Hi, we need a folding camera quadcopter for next year's range: a ready-to-fly toy for older children and their parents, used indoors and outside in calm air. It goes to a large toy chain that takes about 50,000 a year and reopens the price every January. So the aircraft, without handset and box, has to leave the factory at €16 or less, and I'd like a design that doesn't get dearer when they squeeze us.

Ready to fly with its propeller guards on, it must stay within 280 × 280 × 55 mm and 130 g. With the guards off it should fold to 180 × 130 × 55 mm for the packaging tray. We want ten minutes in the air per charge. Our shipping approval covers 3.7 V packs, so stay with that, and plan on 20 W average draw in flight. The battery has to come out by hand, so that people can buy a spare, and it must charge from the micro-USB lead that we already pack. Overnight charging is fine.

The camera should send 720p video to a phone and tilt by hand from level to at least 50 degrees down. When the child lets go of the sticks, the aircraft should hold its height and place. It must work with our 2.4 GHz handset. Arms and guards need to go on, off, in and out without tools, but an arm must never fold in flight. It will drift into walls; when it does so level, the guards should touch before the blades do. Parents should be able to change a broken propeller with a small screwdriver.

**Design reasoning**

**Ten minutes from one small cell**

I aim at 115 g, which leaves 15 g under the limit. Each rotor then lifts 0.115 × 9.81 / 4 = 0.28 N. Large, slow rotors do that with the least power. Inside 280 mm, with guards outside the blades, I can place the rotor axes 118 mm apart across and 120 mm along, and swing 113 mm propellers with 4.7 mm between neighbouring tips. The ideal power is 0.28 × √(0.28 / (2 × 1.2 × 0.010)) = 0.96 W per rotor. A 60 mm propeller, which a tiny motor could turn directly, would need 1.8 W, and the flight would be nearly halved.

If the blades reach half of the ideal, each takes 1.9 W. At an estimated 6,800 rpm that is 1.9 / 712 = 2.7 mN m. Brushless motors could give this directly, but four of them with their speed controllers would eat too much of €16. I choose 7 × 20 mm coreless brushed motors, good for about 0.75 mN m, and gear them down 46:10. At 87 % efficiency the rotor gets 0.75 × 4.6 × 0.87 = 3.0 mN m, and 5.6 at the motor's 1.4 mN m peak.

I estimate 1.1 A per motor in hover. With video, lamps and logic that makes 4.75 A, or 17.6 W, so 20 W leaves something for manoeuvres. Ten minutes at 20 W take 3.3 Wh. A 1.1 Ah cell holds 4.1 Wh and weighs 24 g; a 0.6 Ah cell would be flat in under nine minutes of pure hover, even with some 11 g less to lift. At peak the motors take 8.8 A together, against 12 A for the battery connector.

An upright motor would need a pod over 20 mm tall with the gear beside it. I lay the motor in the arm instead, so that the arm is its housing, and turn the drive through a right angle with a pinion and a crown gear. The pod is then 12.6 mm high. A crown gear is sensitive to depth, so the motor's saddles and the seats of the shaft's bushes are in one moulding, the arm. The gear's hub bears on the lower bush and carries the lift.

The price of this layout is heat. Each motor takes 4.1 W and delivers about 2.2 W, so 1.9 W stays in the arm. Five vents above and three windows below let the downwash through, but beside the can there is only about a quarter of a millimetre. How hot the can and the ABS round it become must be worked out before release; if that is too much, the arm's motor channel has to be wider.

**Arms that fold, and don't fold themselves**

Arms that fold downward would reach 44 mm below a hinge that is only 27 mm above the floor, and the folded height would be missed. So the hinges are vertical, and thrust never works on the fold. They stand 53 mm apart across and 94 mm along. Each rotor is 35 mm out, swept 22° forward or back, and the arm turns 110° to lie along a narrow waist. All four arms are at one height. Folded, the guard rails of the front and rear pods face each other with about 0.8 mm between them, so 35 mm is as long as this layout allows. The guards come off first, and the blades must be turned slantwise, nearly parallel, to pass one another.

Friction alone would hold an arm until it wore. I use an acetal finger that drops into notches in the arm's root. By estimate it takes 115 mN m to fold an open arm, or 3.3 N at the pod. The rotor's reaction is 5.6 mN m at most, twenty times less. A knock toward the waist still folds the arm, which spares the hinge.

At 9,000 rpm a rotor lifts 0.28 × (9,000 / 6,800)² = 0.49 N, which bends the pivot by 0.49 × 35 = 17 N mm. On a 4.4 mm post with a screw hole through it that is about 2 MPa, even if only one end carried it. Crashes set the sizes here, not flight.

Each guard is a hoop of 2.9 mm rod whose shoe slides up a T-rail on the pod and clicks. It lies below the blades, where it needs no bridge over them. Against a flat wall it stands about 7 mm outside the blades from the side, and 4 mm from the nose.

**One body for hinges, battery and boards**

The body is a top frame and a lower shell. Four posts of the frame pass through the arms into sockets of the shell, and the four screws that close the body run up into them. Separate hinge pins would add parts and another fit.

The frame's deck separates the flight board above from the battery below. A belly hatch would take the place of the downward camera and the video board, so the battery slides in from the tail on two rails, and a thumb latch holds it. The charger is in the battery's own case, so a spare charges outside the aircraft. At 300 mA a charge takes 1.1 / 0.3 = 3.7 h plus the final taper. It has its own vented room behind a wall, and the cell has 1.5 mm above it to swell, less its tape.

The camera head lies between two cheeks under the nose. O-rings on its trunnions give the friction, and stops limit it to 60° down, where the lens rim is still 2 mm above the floor.

Motor leads run inside the arms and past the pivot posts, with slack for the fold. The rear pairs pass behind a wall, clear of the sliding battery. Motors have two-pole plugs, the lamps three and the video module four, so none goes into the wrong kind of socket. A blocked motor would draw 7 A, so the controller stops it after 50 ms above 3 A.

**What 50,000 a year asks of the pieces**

Shells, arms and battery case are injection-moulded ABS with walls of about 1 mm and drafted sides. In the frame and lower shell every opening for arms, nose and camera runs from the seam, so their moulds need no slides. Propellers and guards are polypropylene, which bends where ABS would crack. The crown gear is acetal and the pinion PA6, an unlike pair. The shaft is stainless, headed from wire and ground where it runs. One arm cover fits all four arms. Motors, bushes, cell, cameras, video module, connectors and 27 screws are bought.

Each arm is built first: bushes, shaft, gear, motor slid into mesh, cover. The flight board is screwed to the frame, which then lies on its back and takes detents, arms and nose. The leads are plugged in, the canopy is screwed on from below the deck, and the lower shell closes everything. Propellers, guards and battery come last. One screw frees a propeller. To open an arm or lift the canopy, the lower shell must come off first; I accept that, since parents only need to change propellers.

**Against the brief**

- **Size:** met. It measures about 246 × 242 × 49 mm open, within 280 × 280 × 55, and 151 × 112 × 49 mm folded, within 180 × 130 × 55.
- **Mass:** 115 g by estimate; to be weighed.
- **Power and flight time:** the 3.7 V is met. The 20 W and ten minutes work on paper and must be flown, as must the motors' temperature.
- **Battery:** it comes out by hand and charges by micro-USB overnight; met.
- **Camera:** the module gives 1280 × 720 and tilts 60°, where 50° is asked; met. The video link is to be tested.
- **Handset, height and place:** a 2.4 GHz radio, a barometer and a downward camera are there; to be tested, both indoors and outside in calm air.
- **Folding and guards without tools:** met for the arms, which fold at about 3.3 N on the pod. The guards need no tool either, but their catch holds on a steep 70° flank. The push that frees it isn't shown and has to be calculated; if a thumb can't give it, the flank must be eased.
- **No folding in flight:** missed in a nose-on or tail-on hit. Thrust and rotor torque can't fold an arm, but about 115 / 53 = 2.2 N at the foremost point of a front guard, or the rearmost of a rear one, can. A stiffer detent would pass more of the blow to the hinge. Before release, each open arm needs a lock that opens by hand but not in a hit, and a hinge that stands the blow; flying into walls must prove both.
- **Guards touch first:** met when level against a flat wall. Nose-on, a tilt of some 18° brings the blades there first, and a chair leg can enter between the two front guards. A child's hand or face can too, and nothing covers the blades from above, so keeping them out is missed. Before release the guards must be changed to do it; how to screen the blades within the 55 − 49 = 6 mm of height and the 15 g that are left has still to be worked out. The model doesn't have these changed guards yet, nor the arms' lock and the hinge that stands the blow.
- **Propeller change:** one small screw; met.
- **€16:** not costed, so it isn't shown either that the design can bear a squeeze each January. Parts, moulds and labour at 50,000 a year have to be added up first. Brushed motors, the common arm cover and moulds without slides for the two main shells serve it.

design.py (build123d, millimetres) builds the pieces and their assembly, and ends with product, the parts list, where each made piece names the folder of its shop programs. Its other words: bodies: what moves as one, the first standing still; joins: how the copies of a body hold; joints: a tree, each at 0 in the pose drawn; stops: copies that meet at the end of a range; couples: gears, screws, belts and cables; cables: drawn only; order: each copy with the way it comes from, and how far; show: about six seconds of the product at work; bends: pressed aside as the other moves; limbs: a latch, tab or flap that bends as part of its piece; yearly: how many are made in a year; spec: the ratings, loads, sizes and flows of such a product; drives: what moves each axis; balances: it walks, flies, swims or balances. Part 1 of 3:

FILE: design.py
"""Folding camera quadcopter: four geared rotors on folding arms, clip-on guards, a tilting camera and a slide-in battery.

The nose points to -y and +x is the aircraft's left. Shells, arms and rotor parts keep their heights above the floor.
"""

import functools
import math

from build123d import *


# ---- Mouldings
WALL = 1.0
DRAFT = 2.5  # outer walls
RIB_DRAFT = 0.6
CORNER_R, ROOT_R = WALL / 2, 0.3  # inside corners between walls, and at the foot of ribs and bosses where room is short
SMALL_PILOT, SMALL_CLEAR, SMALL_BOSS = 1.1, 1.6, 3.2  # for tapping screws 1.4
LARGE_PILOT, LARGE_CLEAR, LARGE_SINK = 1.3, 1.9, 3.7  # for tapping screws 1.7

# ---- Axes
HINGE_X, HINGE_Y = 26.5, 47
ARM_LENGTH, ARM_SWEEP, FOLD = 35, 22, 110
TILT_Y, TILT_Z, TILT = -46.2, 12.7, 60
CORNERS = {"front left": (1, -1), "rear left": (1, 1), "rear right": (-1, 1), "front right": (-1, -1)}
BLADE_ANGLE = {"front left": 116, "rear left": 69, "rear right": 105, "front right": 68}

# ---- Body
SEAM = 26.5
NOSE, TAIL = -56.4, 47.5
SPINE = [(14.2, NOSE), (16.2, -45), (18.2, -28), (18.2, 28), (17.8, TAIL)]
SHOULDER_R, SHOULDER_FLOOR = 7.8, 20
SHOULDER_LEAN, SHOULDER_SIDE = 40, 12  # its straight side
BLEND_R, BLEND_FROM, BLEND_TO = 40, -59, 152  # its hollow side
SHOULDER_TOP = {-1: (36.2, 0.10), 1: (37.3, 0.14)}  # front and rear: height at the root, fall along the body
SHOULDER_FALL = 0.035  # outward
CROWN_Y, CROWN_Z, CROWN_LONG, CROWN_CROSS = 8, 41, 310, 80
CANOPY = [(13.7, -57.4), (16.7, -45), (18.9, -29), (20.2, -10), (20.5, 8), (20.1, 25), (18.4, 39.4)]
CANOPY_WALL, CANOPY_END = 1.1, CANOPY[-1][1]
CANOPY_SCREWS = [(0, -42), (0, 30)]
RIDGE_FROM, RIDGE_TO, RIDGE_X, RIDGE_WIDTH, RIDGE_HEIGHT, PLINTH_HEIGHT = 7, 36, 2.1, 3, 1, 0.3
BUTTON_Y, BUTTON_D, BUTTON_TRAVEL = -9.8, 11.4, 0.25
DECK, DECK_TOP, DECK_FRONT = 28.5, 29.5, -48
PEDESTAL_TOP = 31.3
BELLY, BELLY_KNEE, BELLY_HALF, BELLY_FRONT, BELLY_WALL = 5.5, 17, 13.8, -37.6, 1.2
FOOT_X, FEET = 11.3, [(-27.5, -20.5), (24, 33)]
POST_D, STUB_D, COLLAR_D, POST_END, STUB_TOP = 4.4, 6.4, 8, 22.8, 24.3  # arm pivots
LEAD_SLOT = (31, 35.2)  # where the rear motors' leads cross the wall of the board's bay
NOSE_WINDOW, LAMP_X, LAMP_Z, LAMP_BOARD_Y = 12.2, 7.2, 28.6, -52.4
BEZEL_FACE, BEZEL_BACK, BEZEL_FLANGE = -57.2, NOSE + 2.3, NOSE_WINDOW + 0.85

# ---- Arm: the rotor axis is its origin and +x points outward; it is changed whole, with its motor, gears and leads
ARM_BOTTOM, ARM_SEAM, ARM_TOP, ARM_HALF, ARM_DRAFT = 22.5, 23.6, 31.8, 5, 2.2
POD_R, POD_BOTTOM, ARM_WALL, ARM_CREASE = 9.1, 19.2, 1.1, 29.4
TOWER_D, TOWER_BOTTOM, TOWER_TOP = 5, 25.9, 35.3
VENTS, VENT_FIRST, VENT_PITCH = 5, -13.5, 3
ARM_SCREW, EAR_D, SUNK_HEAD = (-9.3, 5.5), 3.8, 2.5
RAIL_IN, RAIL_OUT, RAIL_NECK, RAIL_HALF, RAIL_TOP = 10.2, 11.5, 2, 3.2, 30.8  # the T-rail inside the guard's shoe
RAIL_LEDGE, RAIL_LEAD_IN = 29, 0.4
NOTCH_R, NOTCH_HOLD, NOTCH_RAMP = 3.9, 62, 20  # the notches' floor; the flank that keeps an arm open, and the one that keeps it folded
NOTCH_LEAD = 2.5  # degrees by which the open notch is set ahead, so that the detent still presses when the pivot's play is taken up
DETENT_Z, DETENT_HEIGHT, DETENT_PRELOAD = 26.6, 5.2, 0.25
DETENT_TIP, DETENT_TIP_R = NOTCH_R + 0.05, 0.25  # its nose when free, from the hinge
DETENT_IN, DETENT_OUT, DETENT_TAIL, DETENT_FULCRUM, FULCRUM_WIDTH = -7.95, -5.75, -13.4, -9.4, 1.25  # its foot, from the hinge
LEAD_WINDOW = (205, 283, 26.5)  # in the arm's root: from and to which angle, and how high
PIVOT_PLAY, PIVOT_GUIDES = 0.2, (55, 156, 278)  # along and across; the angles of the ribs that centre the root on its post
HAND_PIP = (1.2, 0.3)  # on clockwise arms and on the propellers that belong to them

# ---- Rotor drive
MOTOR_D, MOTOR_LENGTH, MOTOR_FACE, MOTOR_Z, MOTOR_SHAFT = 7, 20, -8.9, 27.2, 1
SADDLES, MOTOR_SEAT, MOTOR_SLIDE = (-12, -27), MOTOR_D - 0.04, 2.4
SEAT_Z = MOTOR_Z + (MOTOR_D - MOTOR_SEAT) / 2  # the saddles' crown sets the depth of the mesh, and the cover presses the can on it
MODULE, PINION_TEETH, CROWN_TEETH, PRESSURE, SHIFT, BACKLASH = 0.3, 10, 46, 20, 0.4, 0.14
PINION_TIP, PINION_ROOT, PINION_WIDTH, PINION_GAP, PINION_LEAD_IN = 1.88, 1.2, 3, 0.4, 0.5
CROWN_INNER, CROWN_OUTER, CROWN_TIP, CROWN_ROOT = 6.8, 7.6, 1.36, 2.04  # radii, and depths under the motor's axis
BUSH_BORE, BUSH_D, BUSH_LENGTH, BUSH_FLANGE, FLANGE_THICK, BUSH_SEAT = 2, 3, 3, 4, 0.5, 2.8
JOURNAL_D, SHAFT_BOTTOM, SHAFT_TOP, SHAFT_HEX, HEX_LEAD_IN = 1.97, 21.9, 45.3, 2.6, 0.35
GEAR_SEAT_D, GEAR_GRIP, GEAR_BOTTOM = 1.5, 0.02, 20.7  # the seat is knurled, and the gear is pressed up to its shoulder
GEAR_SEAT_TOP = TOWER_BOTTOM - FLANGE_THICK - 0.02  # as in flight: the thrust lifts the gear's hub on to the lower bush
END_PLAY = 0.15  # set by the shaft's two shoulders
SHAFT_SHOULDER = GEAR_SEAT_TOP + TOWER_TOP - TOWER_BOTTOM + 2 * FLANGE_THICK + END_PLAY
SHAFT_THREAD, THREAD_DEPTH, TAP_DRILL, DRILL_DEPTH = 1.6, 3.8, 1.25, 4.8

# ---- Propeller and guard
HUB_TOP, HUB_D, HUB_BOTTOM, HUB_SEAT = 48, 5.5, 36.1, SHAFT_TOP + WALL
BLADE = [(3, -4.9), (11.3, -10.6), (56.6, -5.3), (55.4, 3.6), (6, 4.9)]  # plan: trailing root, heel, tip corners, leading root
BLADE_SLOPE, BLADE_WASHOUT, BLADE_CAMBER = 0.35, 0.002, 0.016
BLADE_ROOT_THICK, BLADE_TIP_THICK = 1.45, 1.05  # at the thickest
BLADE_EDGE, BLADE_TAPER = 0.85, 1.2  # from this thickness the trailing edge runs out over this length
GUARD_R, GUARD_ANGLE, GUARD_ROD, GUARD_HEIGHT = 62.4, 49.6, 2.9, 2.9
GUARD_ROOT_R, GUARD_ROOT_ANGLE, GUARD_BRACE_R = 10.55, 36, 22.4
GUARD_ROOT_Z, GUARD_RISE, GUARD_OFF = 21, 0.235, 38
SHOE_IN, SHOE_OUT, SHOE_HALF, SHOE_FOOT = 9.15, 12.6, 4.3, 22.85
SHOE_PLAY, SHOE_CRUSH = 0.05, 0.03
CATCH_HALF, CATCH_TOP, BARB, BARB_HOLD = 1.4, 30.5, 0.6, 70
GUARD_TAB = [(12, 20.5), (16.2, 23.3), (15.7, 24.2), (12, 22.4)]

# ---- Camera
HEAD_R, HEAD_HALF, LENS_D, LENS_FACE = 6.5, 8.45, 10, 9.4
CHEEK_IN, CHEEK_OUT, CHEEK_DRAFT = 9, 13.8, 2.2
TRUNNION_D, TRUNNION_END = 5, 11.6
HEAD_SCREW_X = 5.7

# ---- Battery: a 3.7 V 1100 mAh pouch cell 852855 in a case
PACK_HALF, PACK_FRONT, PACK_BOTTOM, PACK_SEAM, PACK_TOP, PACK_WALL = 15.5, -30, 16.3, 22.5, 28.3, 1
PACK_PLAY, PACK_OUT, PACK_EDGE = 0.25, 81, 0.7
CELL, CELL_BOARD, CELL_FRONT = (28, 55, 8.5), 3, -21.5  # the pouch, and the protection board that is taped to its front
CELL_END = CELL_FRONT + CELL_BOARD + CELL[1]
LATCH_ROOT, LATCH_CATCH, LATCH_END, LATCH_HALF = 27.5, 44.9, 52, 5
LATCH_Z, LATCH_THICK, LATCH_BARB = 13, 1.4, 1.1
CONTACT_HALF, CONTACT_HEIGHT, CONTACT_PITCH, PLUG_LENGTH, SOCKET_LENGTH, CONTACT_HOLE = 5, 4.4, 4.4, 6, 3.5, 1.2

# ---- Boards
BOARD_HALF, BOARD_FRONT, BOARD_REAR, BOARD_Z, BOARD_THICK = 14, -36, 22, 32, 1
BOARD_TOP = BOARD_Z + BOARD_THICK
BOARD_SCREWS = [(x, y) for x in (-11.3, 11.3) for y in (-17, 3)]
BOARD_PROPS = [(s * x, y) for s in (-1, 1) for x, y in ((7, -33), (10.6, 18.4))]  # under the sockets
MOTOR_SOCKETS = {name: (10.6 * sx, -32.4 if sy < 0 else 18.4) for name, (sx, sy) in CORNERS.items()}
LAMP_SOCKET, VIDEO_SOCKET, SUPPLY_Y, BAROMETER, AERIAL = (4.4, -32.4), (-3.4, -32.4), -27, (9.6, -7), (2.5, 20)
PLUG_PITCH = 1.2  # Molex Pico-EZmate
SWITCH_HEIGHT, BUTTON_FLANGE = 1.5, 4  # the flange's top, above the switch
FOAM, FOAM_Z = (6, 4), BOARD_TOP - 0.2
VIDEO_CLIP = (-8.7, -23)
LAMP_BOARD, LED_PITCH, LAMP_PADS = (23, 7.6, 1), 2.54, [(2.9, 2.6), (4.3, 2.6)]
CHARGE_BOARD, CHARGE_Y, CHARGE_Z, CHARGE_PADS = (26, 8, 1), 42.2, 20.2, {"VBAT": (7.6, -2.6), "NTC": (5.2, -2.6), "GND": (-7.6, -2.6)}
CHARGE_PEGS, CHARGE_HOLE, CHARGE_LAMP_X = [(-11, -1.9), (11, -1.9)], 2, -6.4
VIDEO_Y, VIDEO_Z, VIDEO_SCREWS = 4, 10.4, [(7.7, -13.5), (-7.7, 13.5)]
FLOW_Y, FLOW_SIZE = -23, 8

CENTRED = (Align.CENTER, Align.CENTER, Align.MIN)
tan = lambda degrees: math.tan(math.radians(degrees))
polar = lambda r, degrees: (r * math.cos(math.radians(degrees)), r * math.sin(math.radians(degrees)))
both_sides = lambda half: [*half, *((-x, y) for x, y in reversed(half))]


# ---------------------------------------------------------------- features that many pieces share
def outline(points):
    with BuildSketch() as sketch:
        with BuildLine():
            Polyline(*points, close=True)
        make_face()
    return sketch.sketch


def inset(plan, amount):
    with BuildSketch() as sketch:
        add(plan)
        offset(amount=-amount, kind=Kind.INTERSECTION)
    return sketch.sketch


def drafted(plan, z0, z1, draft=DRAFT):
    """The plan at z0, carried up or down to z1 and narrowing by the draft."""
    with BuildPart() as part:
        extrude(plan, amount=abs(z1 - z0), dir=(0, 0, 1), taper=draft)
    return Pos(0, 0, z0) * (part.part if part.part.center().Z * (z1 - z0) > 0 else part.part.mirror(Plane.XY))


def rib(x0, x1, y0, y1, z0, z1, draft=RIB_DRAFT):
    return drafted(outline([(x0, y0), (x1, y0), (x1, y1), (x0, y1)]), z0, z1, draft)


def block(x0, x1, y0, y1, z0, z1):
    return Solid.make_box(abs(x1 - x0), abs(y1 - y0), abs(z1 - z0), Plane((min(x0, x1), min(y0, y1), min(z0, z1))))


def peg(x, y, d, z0, z1, draft=RIB_DRAFT):
    """A boss or core pin that is d across at z0."""
    foot, high = Plane((x, y, z0), z_dir=(0, 0, z1 - z0)), abs(z1 - z0)
    return Solid.make_cone(d / 2, d / 2 - high * tan(draft), high, foot) if draft else Solid.make_cylinder(d / 2, high, foot)


def rod(start, way, d, length):
    return Solid.make_cylinder(d / 2, length, Plane(start, z_dir=way))


def across(points, x0, x1):
    """A side view (y, z) carried along x."""
    return Solid.extrude(Face(Wire.make_polygon([(x0, y, z) for y, z in points])), (x1 - x0, 0, 0))


def along(points, y0, y1):
    """A front view (x, z) carried along y."""
    return Solid.extrude(Face(Wire.make_polygon([(x, y0, z) for x, z in points])), (0, y1 - y0, 0))


def turned(points):
    """A half section (r, z) revolved about z."""
    return Solid.revolve(Face(Wire.make_polygon([(r, 0, z) for r, z in points])), 360, Axis.Z)


def chamfered(shape, end, size):
    """With a lead-in round its lowest (0) or highest (-1) face."""
    return shape.chamfer(size, None, shape.edges().group_by(Axis.Z)[end])


def rounded(shape, end, radius=CORNER_R):
    """With a radius round its lowest (0) or highest (-1) face."""
    return shape.fillet(radius, shape.faces().sort_by(Axis.Z)[end].edges())


def rooted(shape, level, radius=CORNER_R):
    """A rib or boss with a radius round its foot, where it stands on a floor or hangs from a ceiling at that level."""
    box = shape.bounding_box()
    back = level - math.copysign(WALL, box.center().Z - level)
    plate = block(box.min.X - 2, box.max.X + 2, box.min.Y - 2, box.max.Y + 2, back, level)
    whole = plate + shape
    floor = whole.faces().filter_by(Plane.XY).filter_by_position(Axis.Z, level - 0.01, level + 0.01)
    return whole.fillet(radius, [e for e in floor.edges() if abs(e.center().X - box.center().X) < box.size.X / 2 + 1 and abs(e.center().Y - box.center().Y) < box.size.Y / 2 + 1]) - plate


def at_corner(shape, sx, sy):
    """A feature of the rear left shoulder, mirrored to another one."""
    shape = shape.mirror(Plane.YZ) if sx < 0 else shape
    return shape.mirror(Plane.XZ) if sy < 0 else shape


def four(shape):
    return [at_corner(shape, sx, sy) for sx, sy in CORNERS.values()]


# ---------------------------------------------------------------- outer form of the body
@functools.cache
def under_crown(drop):
    """All that lies under the crowned top, lowered by drop."""
    with BuildPart() as part:
        with BuildSketch(Plane.XZ.offset(-CROWN_Y)):
            with BuildLine():
                arc = CenterArc((0, CROWN_Z - CROWN_CROSS), CROWN_CROSS - drop, 60, 60)
                Polyline(arc @ 0, ((arc @ 0).X, 0), ((arc @ 1).X, 0), arc @ 1)
            make_face()
        revolve(axis=(axis := Axis((0, CROWN_Y, CROWN_Z - CROWN_LONG), (1, 0, 0))), revolution_arc=32)
    return part.part.rotate(axis, -16)


def crown_height(x, y):
    return CROWN_Z - (y - CROWN_Y) ** 2 / (2 * CROWN_LONG) - x**2 / (2 * CROWN_CROSS)


def canopy_plan(grow=0.0):
    side = [(x + grow, y) for x, y in CANOPY]
    with BuildSketch() as plan:
        with BuildLine():
            edge = Spline(*side)
            mirror(edge, Plane.YZ)
            for x, y in (side[0], side[-1]):
                Line((x, y), (-x, y))
        make_face()
    return plan.sketch


def canopy_seat(grow, drop):
    """The room of the canopy and all above it."""
    return drafted(canopy_plan(grow), SEAM, CROWN_Z + 5, 0) - under_crown(CANOPY_WALL + drop)


def spine_plan(wall=0.0):
    plan = outline(both_sides(SPINE))
    return inset(plan, wall) if wall else plan


def shoulder_plan(wall=0.0):
    """The rear left shoulder: a lobe round the hinge that blends into the waist."""
    rim = lambda degrees: Vector(HINGE_X, HINGE_Y) + polar(SHOULDER_R - wall, degrees)
    root = rim(SHOULDER_LEAN + 90) - polar(SHOULDER_SIDE, SHOULDER_LEAN)
    blend = Vector(HINGE_X, HINGE_Y) + polar(SHOULDER_R + BLEND_R, BLEND_FROM)
    waist = blend + polar(BLEND_R + wall, BLEND_TO)
    with BuildSketch() as plan:
        with BuildLine():
            Line(root, rim(SHOULDER_LEAN + 90))
            ThreePointArc(rim(SHOULDER_LEAN + 90), rim(SHOULDER_LEAN), rim(BLEND_FROM))
            ThreePointArc(rim(BLEND_FROM), blend + polar(BLEND_R + wall, (BLEND_FROM + 180 + BLEND_TO) / 2), waist)
            Polyline(waist, (root.X, waist.Y), root)
        make_face()
    return plan.sketch


@functools.cache
def body_plan(wall=0.0):
    with BuildSketch() as plan:
        add(spine_plan(wall))
        for lobe in four(shoulder_plan(wall)):
            add(lobe)
    return plan.sketch


def under_shoulder(sy, drop=0.0):
    """All that lies under the sloping top of a left shoulder, drawn at the rear."""
    root, fall = SHOULDER_TOP[sy]
    height = lambda x, y: root - drop - fall * (y - 28) - SHOULDER_FALL * (x - 18)
    top = Face(Wire.make_polygon([(x, y, height(x, y)) for x, y in ((5, 20), (40, 20), (40, 60), (5, 60))]))
    return Solid.extrude(top, (0, 0, -20))


@functools.cache
def shoulder(sy):
    with BuildPart() as part:
        add(drafted(shoulder_plan(), SEAM, CROWN_Z - 2))
        add(under_shoulder(sy), mode=Mode.INTERSECT)
        fillet([e for e in part.faces().sort_by(Axis.Z)[-1].edges() if e.center().X > SPINE[0][0] + 2], 0.7)
    return part.part


def arm_window(z):
    """The gap in which the rear left arm swings, from the seam to z; its two jambs are the arm's stops."""
    half, hinge, folded = ARM_HALF + 0.07, Vector(HINGE_X, HINGE_Y), ARM_SWEEP - FOLD
    open_side, shut_side = hinge + polar(half, ARM_SWEEP + 90), hinge + polar(half, folded - 90)
    far_open, far_shut = open_side + polar(30, ARM_SWEEP), shut_side + polar(30, folded)
    return drafted(outline([open_side, shut_side, far_shut, (far_open.X, far_shut.Y), far_open]), SEAM, z, 1)


def stop_post(z):
    """The post behind the jamb that stops the open arm, from its root at z to the seam."""
    return Pos(polar(SHOULDER_R - 1.3, ARM_SWEEP + 57)) * peg(HINGE_X, HINGE_Y, 3, z, SEAM) & drafted(shoulder_plan(WALL / 2), SEAM, z)


def bezel_stop(root, end):
    """The left rib behind the bezel's flange, from its root to its end, where a ramp leads the flange in."""
    front, way = BEZEL_BACK + 0.02, math.copysign(1, end - root)
    ramp = across([(front - 1, end + way), (front + 0.8, end + way), (front - 1, end - 2.6 * way)], 0, 20)
    return rib(NOSE_WINDOW - 1, SPINE[0][0] - 0.3, front, front + 1.15, root, end) - ramp


# ---------------------------------------------------------------- canopy, button
def canopy_skin():
    with BuildPart() as skin:
        add(under_crown(0))
        add(drafted(canopy_plan(), SEAM, CROWN_Z + 5, 0), mode=Mode.INTERSECT)
        fillet(skin.faces().sort_by(Axis.Z)[-1].edges().sort_by(SortBy.LENGTH)[-2:], 0.5)
    return skin.part


def ridge(x):
    """A bead with round ends that follows the crown."""
    with BuildPart() as bead:
        with BuildSketch(Plane.XY.offset(SEAM + 1)):
            with Locations((x, (RIDGE_FROM + RIDGE_TO) / 2)):
                SlotOverall(RIDGE_TO - RIDGE_FROM, RIDGE_WIDTH, rotation=90)
        extrude(amount=CROWN_Z - SEAM + 4)
        add(under_crown(-RIDGE_HEIGHT), mode=Mode.INTERSECT)
        fillet(bead.faces().sort_by(Axis.Z)[-1].edges(), RIDGE_HEIGHT)
    return bead.part


def make_canopy():
    with BuildPart() as canopy:
        add(canopy_skin())
        # Twin ridges on a low plinth, which fades toward the button
        plinth = outline(both_sides([(3.4, BUTTON_Y), (4.8, RIDGE_FROM + 2), (4.8, CANOPY_END - 0.5)]))
        fade = [(y, crown_height(0, y) + lift) for y, lift in ((BUTTON_Y, -0.45), (RIDGE_FROM, PLINTH_HEIGHT + 0.1))]
        add(drafted(plinth, SEAM + 1, CROWN_Z + 5, 0) & under_crown(-PLINTH_HEIGHT) & across([(BUTTON_Y, SEAM), *fade, (TAIL, CROWN_Z + 5), (TAIL, SEAM)], -10, 10))
        add([ridge(x) for x in (-RIDGE_X, RIDGE_X)])
        add(under_crown(CANOPY_WALL), mode=Mode.SUBTRACT)
        # Button hole; the button's flange stays 0.4 under it, so that the canopy never holds the switch down
        add(peg(0, BUTTON_Y, BUTTON_D + 0.5, SEAM, CROWN_Z + 5, 0), mode=Mode.SUBTRACT)
        # Screw bosses and the tabs that centre it between the frame's walls
        for x, y in CANOPY_SCREWS:
            add(peg(x, y, 4, crown_height(x, y) - 0.6, PEDESTAL_TOP))
            add(peg(x, y, LARGE_PILOT, PEDESTAL_TOP, crown_height(x, y) - CANOPY_WALL, 0), mode=Mode.SUBTRACT)
        # A ring to which the barometer's foam is stuck
        add(peg(*BAROMETER, FOAM[0] - 0.6, crown_height(*BAROMETER) - 0.6, FOAM_Z + FOAM[1]) - peg(*BAROMETER, FOAM[0] - 2.6, FOAM_Z, CROWN_Z, 0))
        for x in (-15.95, 15.95):
            for y in (-20, 12):
                add(block(x - 0.5, x + 0.5, y - 2, y + 2, crown_height(x, y) - 3.2, crown_height(x, y) - 0.6))
    return canopy.part


def make_power_button():
    """Its origin is where the stem meets the switch."""
    flange, top, r = BUTTON_FLANGE, BUTTON_FLANGE + 2.1, BUTTON_D / 2
    with BuildPart() as button:
        with BuildSketch(Plane.XZ):
            with BuildLine():
                Polyline((0, top - 0.3), (3, top - 0.3), (3.4, top), (r - 0.4, top), (r, top - 0.4), (r, flange), (r + 1, flange), (r + 1, flange - WALL),
                         (r - WALL, flange - WALL), (r - WALL - 0.05, top - 1.3), (1.1, top - 1.3), (1, 0), (0, 0), close=True)
            section = make_face()
            fillet([v for v in section.vertices() if math.isclose(v.Y, top - 1.3)], WALL / 3)
        revolve(axis=Axis.Z)
    return button.part


# ---------------------------------------------------------------- top frame
@functools.cache
def frame_skin():
    """The top frame as seen from above: shoulders, the board's bay and the pedestals in it."""
    with BuildPart() as skin:
        add(drafted(spine_plan(), SEAM, CROWN_Z) & under_crown(CANOPY_WALL))
        for sx, sy in CORNERS.values():
            add(at_corner(shoulder(sy), sx, sy) - canopy_seat(0.15, 0))
        bay = spine_plan(1.45) & outline([(-30, NOSE), (30, NOSE), (30, CANOPY_END - 1.2), (-30, CANOPY_END - 1.2)])
        room = drafted(bay, CROWN_Z, DECK_TOP, 0.7)
        floor, rear = room.faces().sort_by(Axis.Z)[0], room.faces().sort_by(Axis.Y)[-1]
        add(room.fillet(CORNER_R, [*floor.edges(), *rear.edges().sort_by(Axis.Z)[1:3]]), mode=Mode.SUBTRACT)
        for x, y in CANOPY_SCREWS:
            add(rooted(peg(x, y, LARGE_SINK + 2.2, DECK, PEDESTAL_TOP, 1), DECK_TOP))
        slot = rib(PACK_HALF, 20, *LEAD_SLOT, CROWN_Z, DECK_TOP) & along([(0, DECK_TOP), (18.2, DECK_TOP), (18.8, CROWN_Z), (0, CROWN_Z)], 0, TAIL)
        add([slot, slot.mirror(Plane.YZ)], mode=Mode.SUBTRACT)  # under the canopy
    return skin.part


@functools.cache
def shoulder_room(sy):
    """The hollow of a left shoulder, outside the bay's wall and under the canopy's seat, rounded all round its ceiling."""
    pocket = drafted(body_plan(WALL + 0.1), SEAM, CROWN_Z - 3) & at_corner(under_shoulder(sy, WALL), 1, sy)
    room = pocket - drafted(spine_plan(-0.1), CROWN_Z, SEAM, 0.7) - canopy_seat(1.15, WALL)
    inboard = [e for e in room.edges() if e.length > 10 and e.center().X < SPINE[2][0] + 2 and e.center().Z > ARM_TOP + 1.3]
    return room.fillet(CORNER_R, inboard) & rounded(pocket, -1)


def make_top_frame():
    with BuildPart() as frame:
        add(frame_skin())
        # Hollow under the deck and in the shoulders
        add(rounded(drafted(body_plan(WALL + 0.1), SEAM, DECK), -1), mode=Mode.SUBTRACT)
        for sx, sy in CORNERS.values():
            add(at_corner(shoulder_room(sy), sx, 1), mode=Mode.SUBTRACT)
            add(at_corner(stop_post(CROWN_Z - 4) & under_shoulder(sy, WALL * 0.8), sx, sy))
        # Openings for the arms, the nose bezel and the battery's tail
        add(four(arm_window(ARM_TOP + 0.2)), mode=Mode.SUBTRACT)
        add(rib(-NOSE_WINDOW - 0.3, NOSE_WINDOW + 0.3, NOSE - 5, DECK_FRONT, SEAM, CROWN_Z), mode=Mode.SUBTRACT)
        add(rib(-PACK_HALF - PACK_PLAY, PACK_HALF + PACK_PLAY, CANOPY_END - 0.1, TAIL + 8, SEAM, CROWN_Z), mode=Mode.SUBTRACT)
        # Ribs behind the bezel, and two walls that keep the rear motors' leads out of the battery's way
        guide = PACK_HALF + PACK_PLAY
        fence = rib(guide, guide + 1.1, LEAD_SLOT[0] - 2, TAIL - 1.2, DECK, SHOULDER_FLOOR + WALL + 0.2) + rib(guide, guide + 1.1, TAIL - 2, TAIL, DECK, SEAM)
        under_deck = block(0, guide + 0.5, 0, CANOPY_END - 0.1, SEAM, DECK) + block(guide + 0.5, 20, 0, TAIL - 1.2, SEAM, DECK)
        fence += rooted(rib(guide, guide + 1.1, LEAD_SLOT[0] - 2, TAIL, DECK, SEAM + 1), DECK) & under_deck
        for feature in (bezel_stop(DECK_TOP, SEAM), fence):
            add([feature, feature.mirror(Plane.YZ)])
        way_up = rib(guide + 1.1, 18.5, LEAD_SLOT[0] + 0.2, LEAD_SLOT[1] - 0.2, DECK - 1, DECK_TOP, 0)
        add([way_up, way_up.mirror(Plane.YZ)], mode=Mode.SUBTRACT)
        # Pivot posts with their thrust collars, and for each detent a forked fulcrum and a heel
        hinge = Pos(HINGE_X, HINGE_Y)
        collar = peg(HINGE_X, HINGE_Y, COLLAR_D, CROWN_Z - 4, ARM_TOP + PIVOT_PLAY / 2)
        fulcrum = hinge * rib(-11, DETENT_OUT + 1.08, DETENT_FULCRUM - FULCRUM_WIDTH, DETENT_FULCRUM, CROWN_Z - 4, DETENT_Z) - drafted(spine_plan(1.3), SEAM, CROWN_Z, 0)
        heel = hinge * rib(DETENT_IN + 0.7, DETENT_OUT + 1.1, DETENT_TAIL - 1.6, DETENT_TAIL + 1.5, CROWN_Z - 4, DETENT_Z) & drafted(shoulder_plan(WALL / 2), SEAM, CROWN_Z - 3)
        for sx, sy in CORNERS.values():
            add([at_corner(boss & under_shoulder(sy, WALL / 2), sx, sy) - canopy_seat(0.6, WALL / 2) for boss in (collar, fulcrum, heel)])
        on_collar = lambda e: all(abs(math.hypot(abs(p.X) - HINGE_X, abs(p.Y) - HINGE_Y) - COLLAR_D / 2) < 0.1 and p.Z > ARM_TOP + 0.5 for p in (e @ 0, e @ 0.5))
        fillet(frame.edges().filter_by(GeomType.ELLIPSE).filter_by(on_collar), CORNER_R)
        seat = hinge * drafted(detent_foot(0.02), DETENT_Z, DETENT_Z + DETENT_HEIGHT + 0.05, RIB_DRAFT)  # its draft wedges the foot
        add(four(seat), mode=Mode.SUBTRACT)
        add(four(rooted(chamfered(peg(HINGE_X, HINGE_Y, POST_D, ARM_TOP + 0.5, POST_END), 0, 0.3), ARM_TOP + PIVOT_PLAY / 2, ROOT_R)))
        add(four(peg(HINGE_X, HINGE_Y, LARGE_PILOT + 0.06, POST_END, ARM_TOP)), mode=Mode.SUBTRACT)
        # A bulkhead that ties the front shoulders, with two fingers that hold the camera's trunnions down
        y0, y1, half = DECK_FRONT + 0.2, DECK_FRONT + 1.6, CHEEK_OUT + 1.4
        bulkhead = rooted(rib(-half, half, y0, y1, DECK, SEAM - 4), DECK)
        add(bulkhead & (block(-half, half, y0, y1 + 1, SEAM, DECK) + rib(-CHEEK_OUT, CHEEK_OUT, y0 - 1, y1 + 1, SEAM, SHOULDER_FLOOR)))
        for x in (-9.75, 9.75):
            add(rib(x - 0.62, x + 0.62, TILT_Y - 1.4, TILT_Y + 1.4, DECK, TILT_Z + TRUNNION_D / 2 + 0.2))
        # Bosses for the flight board and the canopy, and two ribs ahead of the battery socket that take the push on the battery
        for x, y in BOARD_SCREWS:
            add(rooted(peg(x, y, SMALL_BOSS + 0.2, DECK_TOP, BOARD_Z), DECK_TOP))
            add(peg(x, y, SMALL_PILOT, DECK, BOARD_Z, 0), mode=Mode.SUBTRACT)
        add([rooted(peg(x, y, 2, DECK_TOP, BOARD_Z - 0.1), DECK_TOP) for x, y in BOARD_PROPS])
        ahead = PACK_FRONT - SOCKET_LENGTH - 0.05
        add([rib(x - 0.55, x + 0.55, ahead - 3, ahead, DECK, PACK_SEAM + 0.5) for x in (1 - CONTACT_HALF, CONTACT_HALF - 1)])
        for x, y in CANOPY_SCREWS:
            add([peg(x, y, LARGE_SINK, DECK, PEDESTAL_TOP - WALL), peg(x, y, LARGE_CLEAR, DECK, PEDESTAL_TOP, 0)], mode=Mode.SUBTRACT)
        # Ways for the leads, the battery socket's window and air holes
        with BuildSketch(Plane.XY.offset(DECK)):
            with Locations((-9, -40), (9, -40)):
                RectangleRounded(10, 6.6, 1)
            with Locations((0, PACK_FRONT - SOCKET_LENGTH / 2)):
                Rectangle(2 * CONTACT_HALF + 0.2, SOCKET_LENGTH + 0.1)
            with Locations((0, PACK_FRONT + 1.5)):
                RectangleRounded(CONTACT_PITCH + 2, 6, 0.5)
            with Locations((0, -14), (0, 0)):
                RectangleRounded(15, 11, 2)
        extrude(amount=DECK_TOP - DECK, mode=Mode.SUBTRACT)
    return frame.part


# ---------------------------------------------------------------- lower shell
def belly(wall):
    """The keel under the waist, or with a wall the room in it."""
    top, low, half = SEAM + 1, BELLY + wall, BELLY_HALF - 0.85 * wall
    side = [(BELLY_FRONT + wall - 0.3, top), (BELLY_FRONT + wall + 0.6, 9 + 0.6 * wall), (-30 + 0.2 * wall, low),
            (TAIL - 1.9 - 1.25 * wall, low), (TAIL - 0.4 - 1.25 * wall, BELLY_KNEE + 2), (TAIL + 2, BELLY_KNEE + 2), (TAIL + 2, top)]
    front = both_sides([(half, low), (half + (top - low) * 0.33, top)])
    plan = spine_plan(wall + 0.1 if wall else 0)
    return drafted(plan, SEAM, BELLY - 1) & across(side, -30, 30) & along(front, -60, 60)


def cheek(wall):
    """The left cheek that carries the camera, or with a wall the room in it."""
    r, top = HEAD_R - wall, SHOULDER_FLOOR + 2 * wall
    lean = (top - TILT_Z) * tan(CHEEK_DRAFT)
    fall = lambda z: (SHOULDER_FLOOR - z) * tan(CHEEK_DRAFT)
    with BuildPart() as part:
        with BuildSketch(Plane.YZ):
            with BuildLine():
                Polyline((TILT_Y - r, TILT_Z), (TILT_Y - r - lean, top), (TILT_Y + r + lean, top), (TILT_Y + r, TILT_Z))
                ThreePointArc((TILT_Y + r, TILT_Z), (TILT_Y, TILT_Z - r), (TILT_Y - r, TILT_Z))
            make_face()
        extrude(amount=CHEEK_OUT + 1)
        add(along([(CHEEK_IN + wall + fall(z), z) for z in (25, 0)] + [(CHEEK_OUT - wall - fall(z), z) for z in (0, 25)], -60, -30), mode=Mode.INTERSECT)
        outer = part.faces().sort_by(Axis.X)[-1]
        fillet(outer.edges().sort_by(Axis.Z)[:-1], 2.2 - wall)
        if wall:
            fillet(part.faces().sort_by(Axis.X)[0].edges().sort_by(Axis.Z)[:-1], CORNER_R)
    return part.part


@functools.cache
def lower_skin():
    """The lower shell as seen from below."""
    with BuildPart() as skin:
        add(drafted(body_plan(), SEAM, SHOULDER_FLOOR))
        add(belly(0))
        add([cheek(0), cheek(0).mirror(Plane.YZ)])
        # Radii where the cheeks and the keel hang from the shoulders' floor
        roots = skin.edges().filter_by_position(Axis.Z, SHOULDER_FLOOR - 0.01, SHOULDER_FLOOR + 0.01)
        fillet([e for e in roots if CHEEK_IN + 0.5 < abs(e.center().X) < CHEEK_OUT + 0.1 and abs(e.center().Y - TILT_Y) < 1], CORNER_R)
        for end, (_, waist) in ((NOSE, SPINE[2]), (TAIL, SPINE[3])):
            neck = belly(0) & block(-30, 30, end, waist + math.copysign(0.2, waist), SHOULDER_FLOOR - 0.8, SHOULDER_FLOOR)
            add(rooted(neck, SHOULDER_FLOOR) & drafted(body_plan(), SEAM, BELLY_KNEE))
        for x in (-FOOT_X, FOOT_X):
            for y0, y1 in FEET:
                add(rib(x - 1.4, x + 1.4, y0, y1, BELLY, 0, 4))
    return skin.part


def pivot_sinks():
    return four(peg(HINGE_X, HINGE_Y, LARGE_SINK, SHOULDER_FLOOR, POST_END - 1.1))


def make_lower_shell():
    floor, rail_top, guide = BELLY + BELLY_WALL, PACK_BOTTOM - 0.05, PACK_HALF + PACK_PLAY
    with BuildPart() as shell:
        add(lower_skin())
        add(rounded(drafted(body_plan(WALL + 0.1), SEAM, SHOULDER_FLOOR + WALL), 0), mode=Mode.SUBTRACT)
        keel = belly(WALL) - block(-30, 30, NOSE, TAIL, 0, floor)
        add(keel.fillet(CORNER_R, [e for e in keel.edges() if e.center().Z < LATCH_Z or e.center().Y < BELLY_FRONT + 1.5 and e.center().Z < SEAM - 1]), mode=Mode.SUBTRACT)
        add([cheek(WALL), cheek(WALL).mirror(Plane.YZ)], mode=Mode.SUBTRACT)
        add(four(stop_post(SHOULDER_FLOOR + 0.5)))
        # Openings for the arms, the bezel, the camera and the battery
        add(four(arm_window(ARM_BOTTOM - 0.2)), mode=Mode.SUBTRACT)
        add(rib(-NOSE_WINDOW - 0.3, NOSE_WINDOW + 0.3, NOSE - 5, NOSE + 3, SEAM, SHOULDER_FLOOR + WALL), mode=Mode.SUBTRACT)
        add(block(-CHEEK_IN, CHEEK_IN, NOSE - 5, BELLY_FRONT - 0.7, SHOULDER_FLOOR, SEAM), mode=Mode.SUBTRACT)
        add(rib(-guide - 0.1, guide + 0.1, TAIL - 4, TAIL + 5, SEAM, rail_top), mode=Mode.SUBTRACT)
        add(rib(-LATCH_HALF - 0.4, LATCH_HALF + 0.4, TAIL - 4, TAIL + 5, rail_top, LATCH_Z - 0.1), mode=Mode.SUBTRACT)  # the latch's barb catches under this notch
        slot, flare = TRUNNION_D / 2 + 0.1, 0.15
        with BuildSketch(Plane.YZ):
            with Locations((TILT_Y, TILT_Z)):
                Circle(slot)
                Polygon((slot, 0), (slot + flare, 9), (-slot - flare, 9), (-slot, 0), align=None)
        extrude(amount=CHEEK_IN + 1.8, both=True, mode=Mode.SUBTRACT)
        # Ribs behind the bezel, pivot stubs that take the posts' ends, and props under the detents
        stop = bezel_stop(SHOULDER_FLOOR + 0.5, SEAM - 0.1) & drafted(spine_plan(WALL / 2), SEAM, SHOULDER_FLOOR)
        add([stop, stop.mirror(Plane.YZ)])
        add(four(rooted(peg(HINGE_X, HINGE_Y, COLLAR_D, SHOULDER_FLOOR + 0.5, ARM_BOTTOM - PIVOT_PLAY / 2, 0), SHOULDER_FLOOR + WALL)))
        add(four(rooted(chamfered(peg(HINGE_X, HINGE_Y, STUB_D, SHOULDER_FLOOR + 0.5, STUB_TOP, 0), -1, 0.4), ARM_BOTTOM - PIVOT_PLAY / 2, ROOT_R)))
        socket = POST_D / 2 + 0.01
        add(four(Pos(HINGE_X, HINGE_Y) * turned([(0, POST_END), (socket, POST_END), (socket, STUB_TOP - 0.3), (socket + 0.2, STUB_TOP), (0, STUB_TOP)])), mode=Mode.SUBTRACT)
        add(pivot_sinks(), mode=Mode.SUBTRACT)
        add(four(peg(HINGE_X, HINGE_Y, LARGE_CLEAR, SHOULDER_FLOOR, SEAM, 0)), mode=Mode.SUBTRACT)
        prop = peg(HINGE_X + (DETENT_IN + DETENT_OUT) / 2, HINGE_Y + DETENT_FULCRUM - FULCRUM_WIDTH, 2.2, SHOULDER_FLOOR + 0.5, DETENT_Z - 0.15)
        add(four(rooted(prop, SHOULDER_FLOOR + WALL, ROOT_R)))
        # Unbroken rails under and beside the battery
        for s in (-1, 1):
            add(rooted(rib(s * FOOT_X - 0.62, s * FOOT_X + 0.62, PACK_FRONT + 1, TAIL - 1.1, floor - 0.5, rail_top), floor) & belly(WALL / 2))
            ledge = Pos(s * (guide + 1.25), 0) * rib(-1.5, 1.5, PACK_FRONT, TAIL - 1.1, BELLY_KNEE - 4, PACK_BOTTOM + 2.5) & belly(WALL / 2)
            add(ledge - rounded(drafted(spine_plan(WALL + 0.1), SEAM, PACK_BOTTOM + 1.5), 0))
        # A peg that pinches the video cable against a rail, bosses for the video module, the flow camera's pocket and window, and air slots
        add(rooted(chamfered(peg(*VIDEO_CLIP, 1.7, floor, VIDEO_Z + 0.5), -1, 0.3), floor, ROOT_R))
        for x, y in VIDEO_SCREWS:
            add([rooted(peg(s * x, VIDEO_Y + y, SMALL_BOSS + 0.1, floor, VIDEO_Z), floor) for s in (-1, 1)])
            add([peg(s * x, VIDEO_Y + y, SMALL_PILOT, floor, VIDEO_Z, 0) for s in (-1, 1)], mode=Mode.SUBTRACT)
        square = lambda half: block(-half, half, FLOW_Y - half, FLOW_Y + half, floor, floor + 2.8)
        add(rooted(square(FLOW_SIZE / 2 + 0.05 + WALL), floor) - square(FLOW_SIZE / 2 + 0.05))
        with BuildSketch(Plane.XY.offset(BELLY)):
            with Locations((0, FLOW_Y)):
                Circle(2.6)
            with Locations((0, VIDEO_Y)), GridLocations(1, 3.6, 1, 6):
                SlotOverall(12, 1.5)
        extrude(amount=BELLY_WALL, mode=Mode.SUBTRACT)
    return shell.part


def detent_foot(play=0.0):
    """The held end of the detent, with the tooth that hooks behind its fulcrum."""
    tooth = DETENT_FULCRUM - FULCRUM_WIDTH + 0.1
    foot = outline([(DETENT_IN, DETENT_TAIL), (DETENT_OUT - 0.7, DETENT_TAIL), (DETENT_OUT, tooth), (DETENT_OUT, DETENT_FULCRUM), (DETENT_IN, DETENT_FULCRUM),
                    (DETENT_IN, tooth), (DETENT_IN - 0.4, tooth), (DETENT_IN - 0.4, tooth - 0.9), (DETENT_IN, tooth - 0.9)])
    return inset(foot, -play) if play else foot


def make_detent_spring():
    """A tapered finger whose nose drops into the notches of the arm's root: about 115 mN m to fold and 75 to open.
    It is strained by 1.5 % (43 MPa) while an arm moves, and by a third of that at rest. Its origin is on the hinge."""
    face, centre, back = -ARM_HALF - 0.2, Vector(-DETENT_TIP - DETENT_TIP_R, 0), 45
    steep, gentle = centre + polar(DETENT_TIP_R, -NOTCH_HOLD), centre + polar(DETENT_TIP_R, back)
    heel, toe = (face, steep.Y - (steep.X - face) / tan(NOTCH_HOLD)), (face, gentle.Y + (gentle.X - face) / tan(back))
    with BuildPart() as spring:
        with BuildSketch():
            with BuildLine():
                Polyline(gentle, toe, (face - WALL, toe[1]), (face - WALL, 0), (DETENT_IN, DETENT_FULCRUM), (DETENT_OUT, DETENT_FULCRUM), heel, steep)
                ThreePointArc(steep, (-DETENT_TIP, 0), gentle)
            make_face()
            add(detent_foot())
        extrude(amount=DETENT_HEIGHT / 2, both=True)
    return spring.part


# ---------------------------------------------------------------- nose
def bezel_plan():
    low, high = SHOULDER_FLOOR + WALL + 0.05, crown_height(NOSE_WINDOW, BEZEL_FACE) - CANOPY_WALL - 0.2
    with BuildSketch() as plan:
        with BuildLine():
            Polyline((-NOSE_WINDOW, high), (-NOSE_WINDOW, low), (NOSE_WINDOW, low), (NOSE_WINDOW, high))
            ThreePointArc((NOSE_WINDOW, high), (0, high + NOSE_WINDOW**2 / (2 * CROWN_CROSS)), (-NOSE_WINDOW, high))
        make_face()
    return plan.sketch


def bezel_front(wall):
    """The bezel's front with its receding chin, or with a wall the room behind it."""
    face, chin = -BEZEL_FACE - wall, SHOULDER_FLOOR
    plan = inset(bezel_plan(), wall) if wall else bezel_plan()
    return drafted(plan, -BEZEL_BACK, face, 1) - across([(chin, face - 1.15), (LAMP_Z - 3.2, face), (chin, face)], -20, 20)


def make_nose_bezel():
    """Drawn with its face toward +z: x across, y up."""
    face, back, board = -BEZEL_FACE, -BEZEL_BACK, -LAMP_BOARD_Y
    with BuildPart() as bezel:
        add(bezel_front(0))
        add(block(-BEZEL_FLANGE, BEZEL_FLANGE, SHOULDER_FLOOR + WALL + 0.05, DECK - 0.3, back, back + WALL))  # flange behind the shells' lips
        add(bezel_front(WALL), mode=Mode.SUBTRACT)
        add(peg(0, LAMP_Z, SMALL_BOSS + 0.1, face - WALL, board))
        add(peg(0, LAMP_Z, SMALL_PILOT, board, face - WALL, 0), mode=Mode.SUBTRACT)
        for x in (-LAMP_X, LAMP_X):
            add(Pos(x, LAMP_Z) * turned([(0, back), (1.6, back), (1.6, face - 0.5), (2.4, face), (0, face)]), mode=Mode.SUBTRACT)
    return bezel.part


def head_barrel(wall):
    """The camera's barrel about x, or with a wall the room in it."""
    r, half = HEAD_R - wall, HEAD_HALF - wall
    with BuildPart() as barrel:
        with BuildSketch() as section:
            Polygon(*both_sides([(half, 0), (half, 2.8), (half - 0.2, r)]), align=None)
            fillet(section.vertices().group_by(Axis.Y)[-1], 1.3 - wall)
        revolve(axis=Axis.X)
    return barrel.part


def head_skin():
    """The camera head with its lens toward +z and its top toward +y."""
    with BuildPart() as skin:
        add(head_barrel(0))
        add(turned([(0, 0), (LENS_D / 2 + 0.2, 0), (LENS_D / 2, LENS_FACE - 0.5), (LENS_D / 2 - 0.5, LENS_FACE), (0, LENS_FACE)]))
        add(rod((-TRUNNION_END, 0, 0), (1, 0, 0), TRUNNION_D, 2 * TRUNNION_END))
    return skin.part


def make_camera_front():
    with BuildPart() as half:
        add(head_skin())
        split(bisect_by=Plane.XY, keep=Keep.TOP)
        add(head_barrel(WALL), mode=Mode.SUBTRACT)
        for x in (-HEAD_SCREW_X, HEAD_SCREW_X):
            add(peg(x, 0, SMALL_BOSS + 0.1, HEAD_R - 0.5, 0) & head_barrel(WALL / 2))
            add(peg(x, 0, SMALL_PILOT, 0, 4.4, 0), mode=Mode.SUBTRACT)
        add(turned([(0, 0), (3.65, 0), (3.57, LENS_FACE - 1.3), (3.2, LENS_FACE - 1.3), (3.2, LENS_FACE - 0.4), (3.8, LENS_FACE), (0, LENS_FACE)]), mode=Mode.SUBTRACT)
    return half.part


def head_sinks():
    return [peg(x, 0, 3.1, -HEAD_R, -WALL) for x in (-HEAD_SCREW_X, HEAD_SCREW_X)]


def make_camera_back():
    """The half that carries a stop plate in each cheek."""
    room = HEAD_R - WALL
    reach = room / (math.sin(math.radians(TILT)) - tan(CHEEK_DRAFT) * math.cos(math.radians(TILT))) - 0.02
    depth = room + reach * tan(CHEEK_DRAFT) - 0.03
    with BuildPart() as half:
        add(head_skin())
        split(bisect_by=Plane.XY, keep=Keep.BOTTOM)
        add(head_barrel(WALL), mode=Mode.SUBTRACT)
        for x in (-HEAD_SCREW_X, HEAD_SCREW_X):
            add(peg(x, 0, 5, -HEAD_R, 0) & head_barrel(WALL / 2))
            add(peg(x, 0, SMALL_CLEAR, -HEAD_R, 0, 0), mode=Mode.SUBTRACT)
        add(head_sinks(), mode=Mode.SUBTRACT)
        plate = across([(0, 0), (reach, 0), (reach, -depth), (reach - 1, -depth), (0, -TRUNNION_D / 2 + 0.2)], CHEEK_IN, CHEEK_OUT)
        plate &= rib(TRUNNION_END - 0.8, TRUNNION_END + 0.4, -5, 10, 0, -7)
        add([plate, plate.mirror(Plane.YZ)])
        add(block(-2.6, 2.6, 1.6, 2.9, -HEAD_R, -2), mode=Mode.SUBTRACT)  # way for the flat cable
    return half.part


# ---------------------------------------------------------------- arm
def arm_plan(wall=0.0):
    with BuildSketch() as plan:
        Circle(POD_R - wall)
        with Locations((-ARM_LENGTH / 2, 0)):
            SlotCenterToCenter(ARM_LENGTH, 2 * (ARM_HALF - wall))
        if not wall:
            with Locations(*[(ARM_SCREW[0], s * ARM_SCREW[1]) for s in (-1, 1)]):
                Circle(EAR_D / 2)
    return plan.sketch


def notch(flank, other, side):
    """A notch in the arm's root, along +x. The detent's nose rests on the flank on that side of y, lifted by its preload, and so presses the arm on its stop."""
    touch = Vector(DETENT_TIP + DETENT_TIP_R + DETENT_PRELOAD, 0) + polar(DETENT_TIP_R, 180 - flank)
    foot, depth = touch.Y - (touch.X - NOTCH_R) / tan(flank), ARM_HALF + 0.3 - NOTCH_R
    corners = [(NOTCH_R, foot), (NOTCH_R + depth, foot + depth / tan(flank)), (NOTCH_R + depth, foot - 0.4 - depth / tan(other)), (NOTCH_R, foot - 0.4)]
    return drafted(outline([(x, side * y) for x, y in corners]), ARM_TOP, ARM_SEAM, RIB_DRAFT)


@functools.cache
def arm_skin():
    with BuildPart() as skin:
        add(drafted(arm_plan(0.001), ARM_SEAM, ARM_TOP, ARM_DRAFT))
        fillet(skin.edges().group_by(Axis.Z)[-1], 0.9)
        # A crease along each flank
        flank = ARM_HALF - (ARM_CREASE - ARM_SEAM) * tan(ARM_DRAFT) - 0.15
        crease = drafted(outline([(SHOULDER_R - ARM_LENGTH, flank), (ARM_SCREW[0] - 2.4, flank), (ARM_SCREW[0] - 2.4, POD_R), (SHOULDER_R - ARM_LENGTH, POD_R)]), ARM_CREASE, ARM_TOP, -ARM_DRAFT)
        add([crease, crease.mirror(Plane.XZ)], mode=Mode.SUBTRACT)
        add([peg(ARM_SCREW[0], s * ARM_SCREW[1], EAR_D, ARM_SEAM, ARM_TOP - 1.6, 1) for s in (-1, 1)])
        # The guard's rail is a seat that grips, and has no draft; its catch springs over the ledge
        add(block(POD_R - 1, RAIL_IN + RAIL_LEAD_IN, -RAIL_NECK, RAIL_NECK, ARM_SEAM, RAIL_TOP))
        add(chamfered(block(RAIL_IN, RAIL_OUT, -RAIL_HALF, RAIL_HALF, ARM_SEAM, RAIL_TOP), 0, RAIL_LEAD_IN))
        add(block(RAIL_OUT - BARB - 0.1, RAIL_OUT, -CATCH_HALF - 0.15, CATCH_HALF + 0.15, RAIL_LEDGE, RAIL_TOP), mode=Mode.SUBTRACT)
        add(chamfered(peg(0, 0, TOWER_D, ARM_TOP, TOWER_TOP), -1, 0.35))
        for angle, cut in ((180 - ARM_SWEEP - NOTCH_LEAD, notch(NOTCH_HOLD, 45, 1)), (180 - ARM_SWEEP + FOLD, notch(NOTCH_RAMP, NOTCH_HOLD, -1))):  # open and folded
            add(Pos(-ARM_LENGTH, 0) * Rot(0, 0, angle) * cut, mode=Mode.SUBTRACT)
    return skin.part

@functools.cache
def make_arm_ccw():
    ceiling, rear = ARM_TOP - WALL, MOTOR_FACE - MOTOR_LENGTH
    with BuildPart() as arm:
        add(arm_skin())
        # Gear room, motor channel with an air gap each side of the can, and root barrel
        add(rounded(peg(0, 0, 2 * (POD_R - WALL), ARM_SEAM, ceiling, ARM_DRAFT), -1), mode=Mode.SUBTRACT)
        channel = rounded(rib(rear - MOTOR_SLIDE - 1.2, 0, ARM_WALL - ARM_HALF, ARM_HALF - ARM_WALL, ARM_SEAM, ceiling, ARM_DRAFT), -1, WALL)
        add(channel & rib(-ARM_LENGTH, MOTOR_FACE + 0.1, -POD_R, POD_R, ARM_SEAM, ARM_TOP), mode=Mode.SUBTRACT)
        add([rounded(room, -1) for room in (peg(-ARM_LENGTH, 0, 6.9, ARM_SEAM, ceiling, ARM_DRAFT), rib(-ARM_LENGTH, rear, -3.3, 3.3, ARM_SEAM, ceiling, ARM_DRAFT))], mode=Mode.SUBTRACT)
        first, last, lintel = LEAD_WINDOW
        window = outline([(0, 0), polar(8, first), polar(8, (first + last) / 2), polar(8, last)])
        add(Pos(-ARM_LENGTH, 0) * drafted(window, ARM_SEAM, lintel, ARM_DRAFT), mode=Mode.SUBTRACT)
        # Three ribs that centre the root on its post until the shell is closed, and back the notches
        guide = rib(POST_D / 2 - 0.1, ARM_HALF, -0.55, 0.55, ceiling + 0.3, lintel)
        add([Pos(-ARM_LENGTH, 0) * Rot(0, 0, angle) * guide & arm_skin() for angle in PIVOT_GUIDES])
        bore, flare = (POST_D + PIVOT_PLAY) / 2, (ARM_TOP - 0.3 - ARM_SEAM) * tan(RIB_DRAFT)
        add(Pos(-ARM_LENGTH, 0) * turned([(0, ARM_SEAM), (bore + flare, ARM_SEAM), (bore, ARM_TOP - 0.3), (bore + 0.3, ARM_TOP), (0, ARM_TOP)]), mode=Mode.SUBTRACT)
        # Motor seat: two saddles, and a front wall with a slot for the pinion; the motor slides forward into mesh
        for x in SADDLES:
            add(rib(x - 0.6, x + 0.6, -ARM_HALF + 0.6, ARM_HALF - 0.6, ceiling + 0.3, MOTOR_Z - 0.5))
        with BuildSketch(Plane.YZ.offset(SADDLES[1] - 1)):
            with Locations((0, SEAT_Z)):
                Circle(MOTOR_SEAT / 2)
                Polygon(*both_sides([(MOTOR_SEAT / 2 + 0.1, -3.6), (MOTOR_SEAT / 2, 0)]), align=None)
        extrude(amount=SADDLES[0] - SADDLES[1] + 2, mode=Mode.SUBTRACT)
        add(rib(MOTOR_FACE - 1, -POD_R + 3, -2.4, 2.4, ARM_SEAM, MOTOR_Z + 2.3), mode=Mode.SUBTRACT)
        # Tower on four ribs, with a seat for a bush at each end
        add(rooted(peg(0, 0, TOWER_D + 0.1, ceiling, TOWER_BOTTOM), ceiling))
        spoke = rooted(rib(2, POD_R - 0.75, -0.62, 0.62, ceiling + 0.3, TOWER_BOTTOM + 1), ceiling) & peg(0, 0, 2 * POD_R - 1.3, ARM_SEAM, ARM_TOP, 0)
        add([Rot(0, 0, angle) * spoke for angle in (-120, -35, 35, 120)])
        r = BUSH_D / 2 - 0.02
        seat = lambda end, way: [(0, end), (r + 0.15, end), (r, end + 0.3 * way), (r, end + BUSH_SEAT * way)]
        add(turned([*seat(TOWER_BOTTOM, 1), (r - 0.15, TOWER_BOTTOM + BUSH_SEAT), (r - 0.2, TOWER_TOP - BUSH_SEAT), *seat(TOWER_TOP, -1)[::-1]]), mode=Mode.SUBTRACT)
        # Vents over the motor, and pilot holes
        with BuildSketch(Plane.XY.offset(ceiling)):
            with Locations(*[(VENT_FIRST - k * VENT_PITCH, 0) for k in range(VENTS)]):
                RectangleRounded(1.4, 5, 0.4)
        extrude(amount=WALL, mode=Mode.SUBTRACT)
        add([peg(ARM_SCREW[0], s * ARM_SCREW[1], SMALL_PILOT + 0.04, ARM_SEAM, ARM_SEAM + 5.4) for s in (-1, 1)], mode=Mode.SUBTRACT)
    return arm.part


def make_arm_cw():
    with BuildPart() as arm:
        add(make_arm_ccw())
        mirror(about=Plane.XZ, mode=Mode.REPLACE)
        add(peg(-POD_R + 2, 0, HAND_PIP[0], ARM_TOP, ARM_TOP + HAND_PIP[1], 20))
    return arm.part


def gear_cap(wall):
    with BuildPart() as cap:
        add(peg(0, 0, 2 * (POD_R - wall), ARM_SEAM, POD_BOTTOM + wall, ARM_DRAFT))
        fillet(cap.edges().group_by(Axis.Z)[0], 2.4 - wall)
    return cap.part


def cover_skin():
    with BuildPart() as skin:
        add(drafted(arm_plan(), ARM_SEAM, ARM_BOTTOM, ARM_DRAFT))
        add(gear_cap(0))
        sink = turned([(0, 0), (SUNK_HEAD / 2 + 0.05, 0), (0, SUNK_HEAD / 2 + 0.05)]) & peg(0, 0, EAR_D, 0, WALL / 2, 0)
        add([Pos(ARM_SCREW[0], s * ARM_SCREW[1], ARM_BOTTOM) * sink for s in (-1, 1)], mode=Mode.SUBTRACT)
        add(peg(-ARM_LENGTH, 0, STUB_D + PIVOT_PLAY + 0.7, ARM_BOTTOM, ARM_BOTTOM + 0.35, 45), mode=Mode.SUBTRACT)  # leads the shell's stub in
    return skin.part


def make_arm_cover():
    with BuildPart() as cover:
        add(cover_skin())
        add(gear_cap(ARM_WALL), mode=Mode.SUBTRACT)
        for x in SADDLES:
            add(rib(x - 0.55, x + 0.55, ARM_WALL - ARM_HALF + 0.08, ARM_HALF - ARM_WALL - 0.08, ARM_SEAM, ARM_SEAM + 1.7, ARM_DRAFT))
        add(rod((MOTOR_FACE, 0, SEAT_Z), (-1, 0, 0), MOTOR_SEAT, MOTOR_LENGTH), mode=Mode.SUBTRACT)
        rear = MOTOR_FACE - MOTOR_LENGTH - 0.05  # the motor's rear stop, whose ramp drives it home
        add(along([(rear, ARM_SEAM), (rear, ARM_SEAM + 1.5), (rear - 0.5, ARM_SEAM + 2.5), (rear - 1.2, ARM_SEAM + 2.5), (rear - 1.3, ARM_SEAM)], -0.9, 0.9))
        with BuildSketch(Plane.XY.offset(ARM_BOTTOM)):
            with Locations((-ARM_LENGTH, 0)):
                Circle((STUB_D + PIVOT_PLAY) / 2)
            with Locations((sum(SADDLES) / 2, 0)), GridLocations(4.4, 1, 3, 1):  # the downwash passes the can and leaves here
                RectangleRounded(3.2, 7, 0.6)
            with Locations(*[(ARM_SCREW[0], s * ARM_SCREW[1]) for s in (-1, 1)]):
                Circle(SMALL_CLEAR / 2)
        extrude(amount=ARM_SEAM - ARM_BOTTOM, mode=Mode.SUBTRACT)
    return cover.part


# ---------------------------------------------------------------- rotor drive
BASE_R = MODULE * PINION_TEETH / 2 * math.cos(math.radians(PRESSURE))


def tooth_half_angle(r):
    """Half of the angle that a pinion tooth fills at radius r, in radians."""
    involute = lambda a: math.tan(a) - a
    return (math.pi / 2 + 2 * SHIFT * tan(PRESSURE)) / PINION_TEETH + involute(math.radians(PRESSURE)) - involute(math.acos(min(BASE_R / r, 1)))


def make_pinion():
    flank = lambda r, s: polar(r, s * math.degrees(tooth_half_angle(r)))
    with BuildPart() as pinion:
        with BuildSketch() as tooth:
            with BuildLine():
                for s in (-1, 1):
                    Line(flank(PINION_ROOT - 0.2, s), flank(BASE_R, s))
                    ThreePointArc(*[flank(r, s) for r in (BASE_R, (BASE_R + PINION_TIP) / 2, PINION_TIP)])
                for r in (PINION_ROOT - 0.2, PINION_TIP):
                    Line(flank(r, -1), flank(r, 1))
            make_face()
        pinion.pending_faces.clear(), pinion.pending_face_planes.clear()
        with BuildSketch():
            Circle(PINION_ROOT)
            with PolarLocations(0, PINION_TEETH):
                add(tooth.sketch)
            Circle(MOTOR_SHAFT / 2 - 0.01, mode=Mode.SUBTRACT)
        extrude(amount=PINION_WIDTH)
        # Lead-ins for the shaft, and for the teeth as they slide into mesh; it is pressed on until the anvil meets the shaft's end
        add(turned([(0, 0), (MOTOR_SHAFT / 2 + 0.12, 0), (0, 1.4)]), mode=Mode.SUBTRACT)
        add(turned([(PINION_ROOT + 0.05, PINION_WIDTH), (PINION_TIP + 0.1, PINION_WIDTH - PINION_LEAD_IN), (PINION_TIP + 0.1, PINION_WIDTH)]), mode=Mode.SUBTRACT)
    return pinion.part


def crown_tooth_section(radius):
    """At each radius the crown's tooth is the rack tooth that runs with the pinion."""
    pitch_r = radius * PINION_TEETH / CROWN_TEETH
    lean = math.tan(math.acos(BASE_R / pitch_r))
    thick = 2 * math.pi * radius / CROWN_TEETH - 2 * pitch_r * tooth_half_angle(pitch_r) - BACKLASH
    half = [(thick / 2 + (depth - pitch_r) * lean, MOTOR_Z - depth) for depth in (CROWN_ROOT + 0.05, CROWN_TIP)]
    return Wire.make_polygon([(radius, y, z) for y, z in both_sides(half)])


CROWN_DISC = MOTOR_Z - CROWN_ROOT - WALL


def make_crown_gear():
    """Its hub is closed below and gated there, so that it has no weld line; the press fit stretches it by 1.3 %, and the knurl carries the torque."""
    top, floor = GEAR_SEAT_TOP, SHAFT_BOTTOM - 0.3
    bore, face = (GEAR_SEAT_D - GEAR_GRIP) / 2, MOTOR_Z - CROWN_ROOT
    with BuildPart() as gear:
        add(turned([(0, GEAR_BOTTOM), (1.9, GEAR_BOTTOM), (2, CROWN_DISC), (CROWN_OUTER + 0.05, CROWN_DISC), (CROWN_OUTER + 0.05, face),
                    (2, face), (2, top), (bore + 0.08, top), (bore, top - 0.3), (bore, floor), (0, floor)]))
        tooth = Solid.make_loft([crown_tooth_section(r) for r in (CROWN_INNER, CROWN_OUTER)], ruled=True)
        with PolarLocations(0, CROWN_TEETH, start_angle=180 / CROWN_TEETH):
            add(tooth)
        with BuildSketch(Plane.XY.offset(CROWN_DISC)):
            with PolarLocations(4.2, 5):
                Circle(1.4)
        extrude(amount=WALL, mode=Mode.SUBTRACT)
    return gear.part
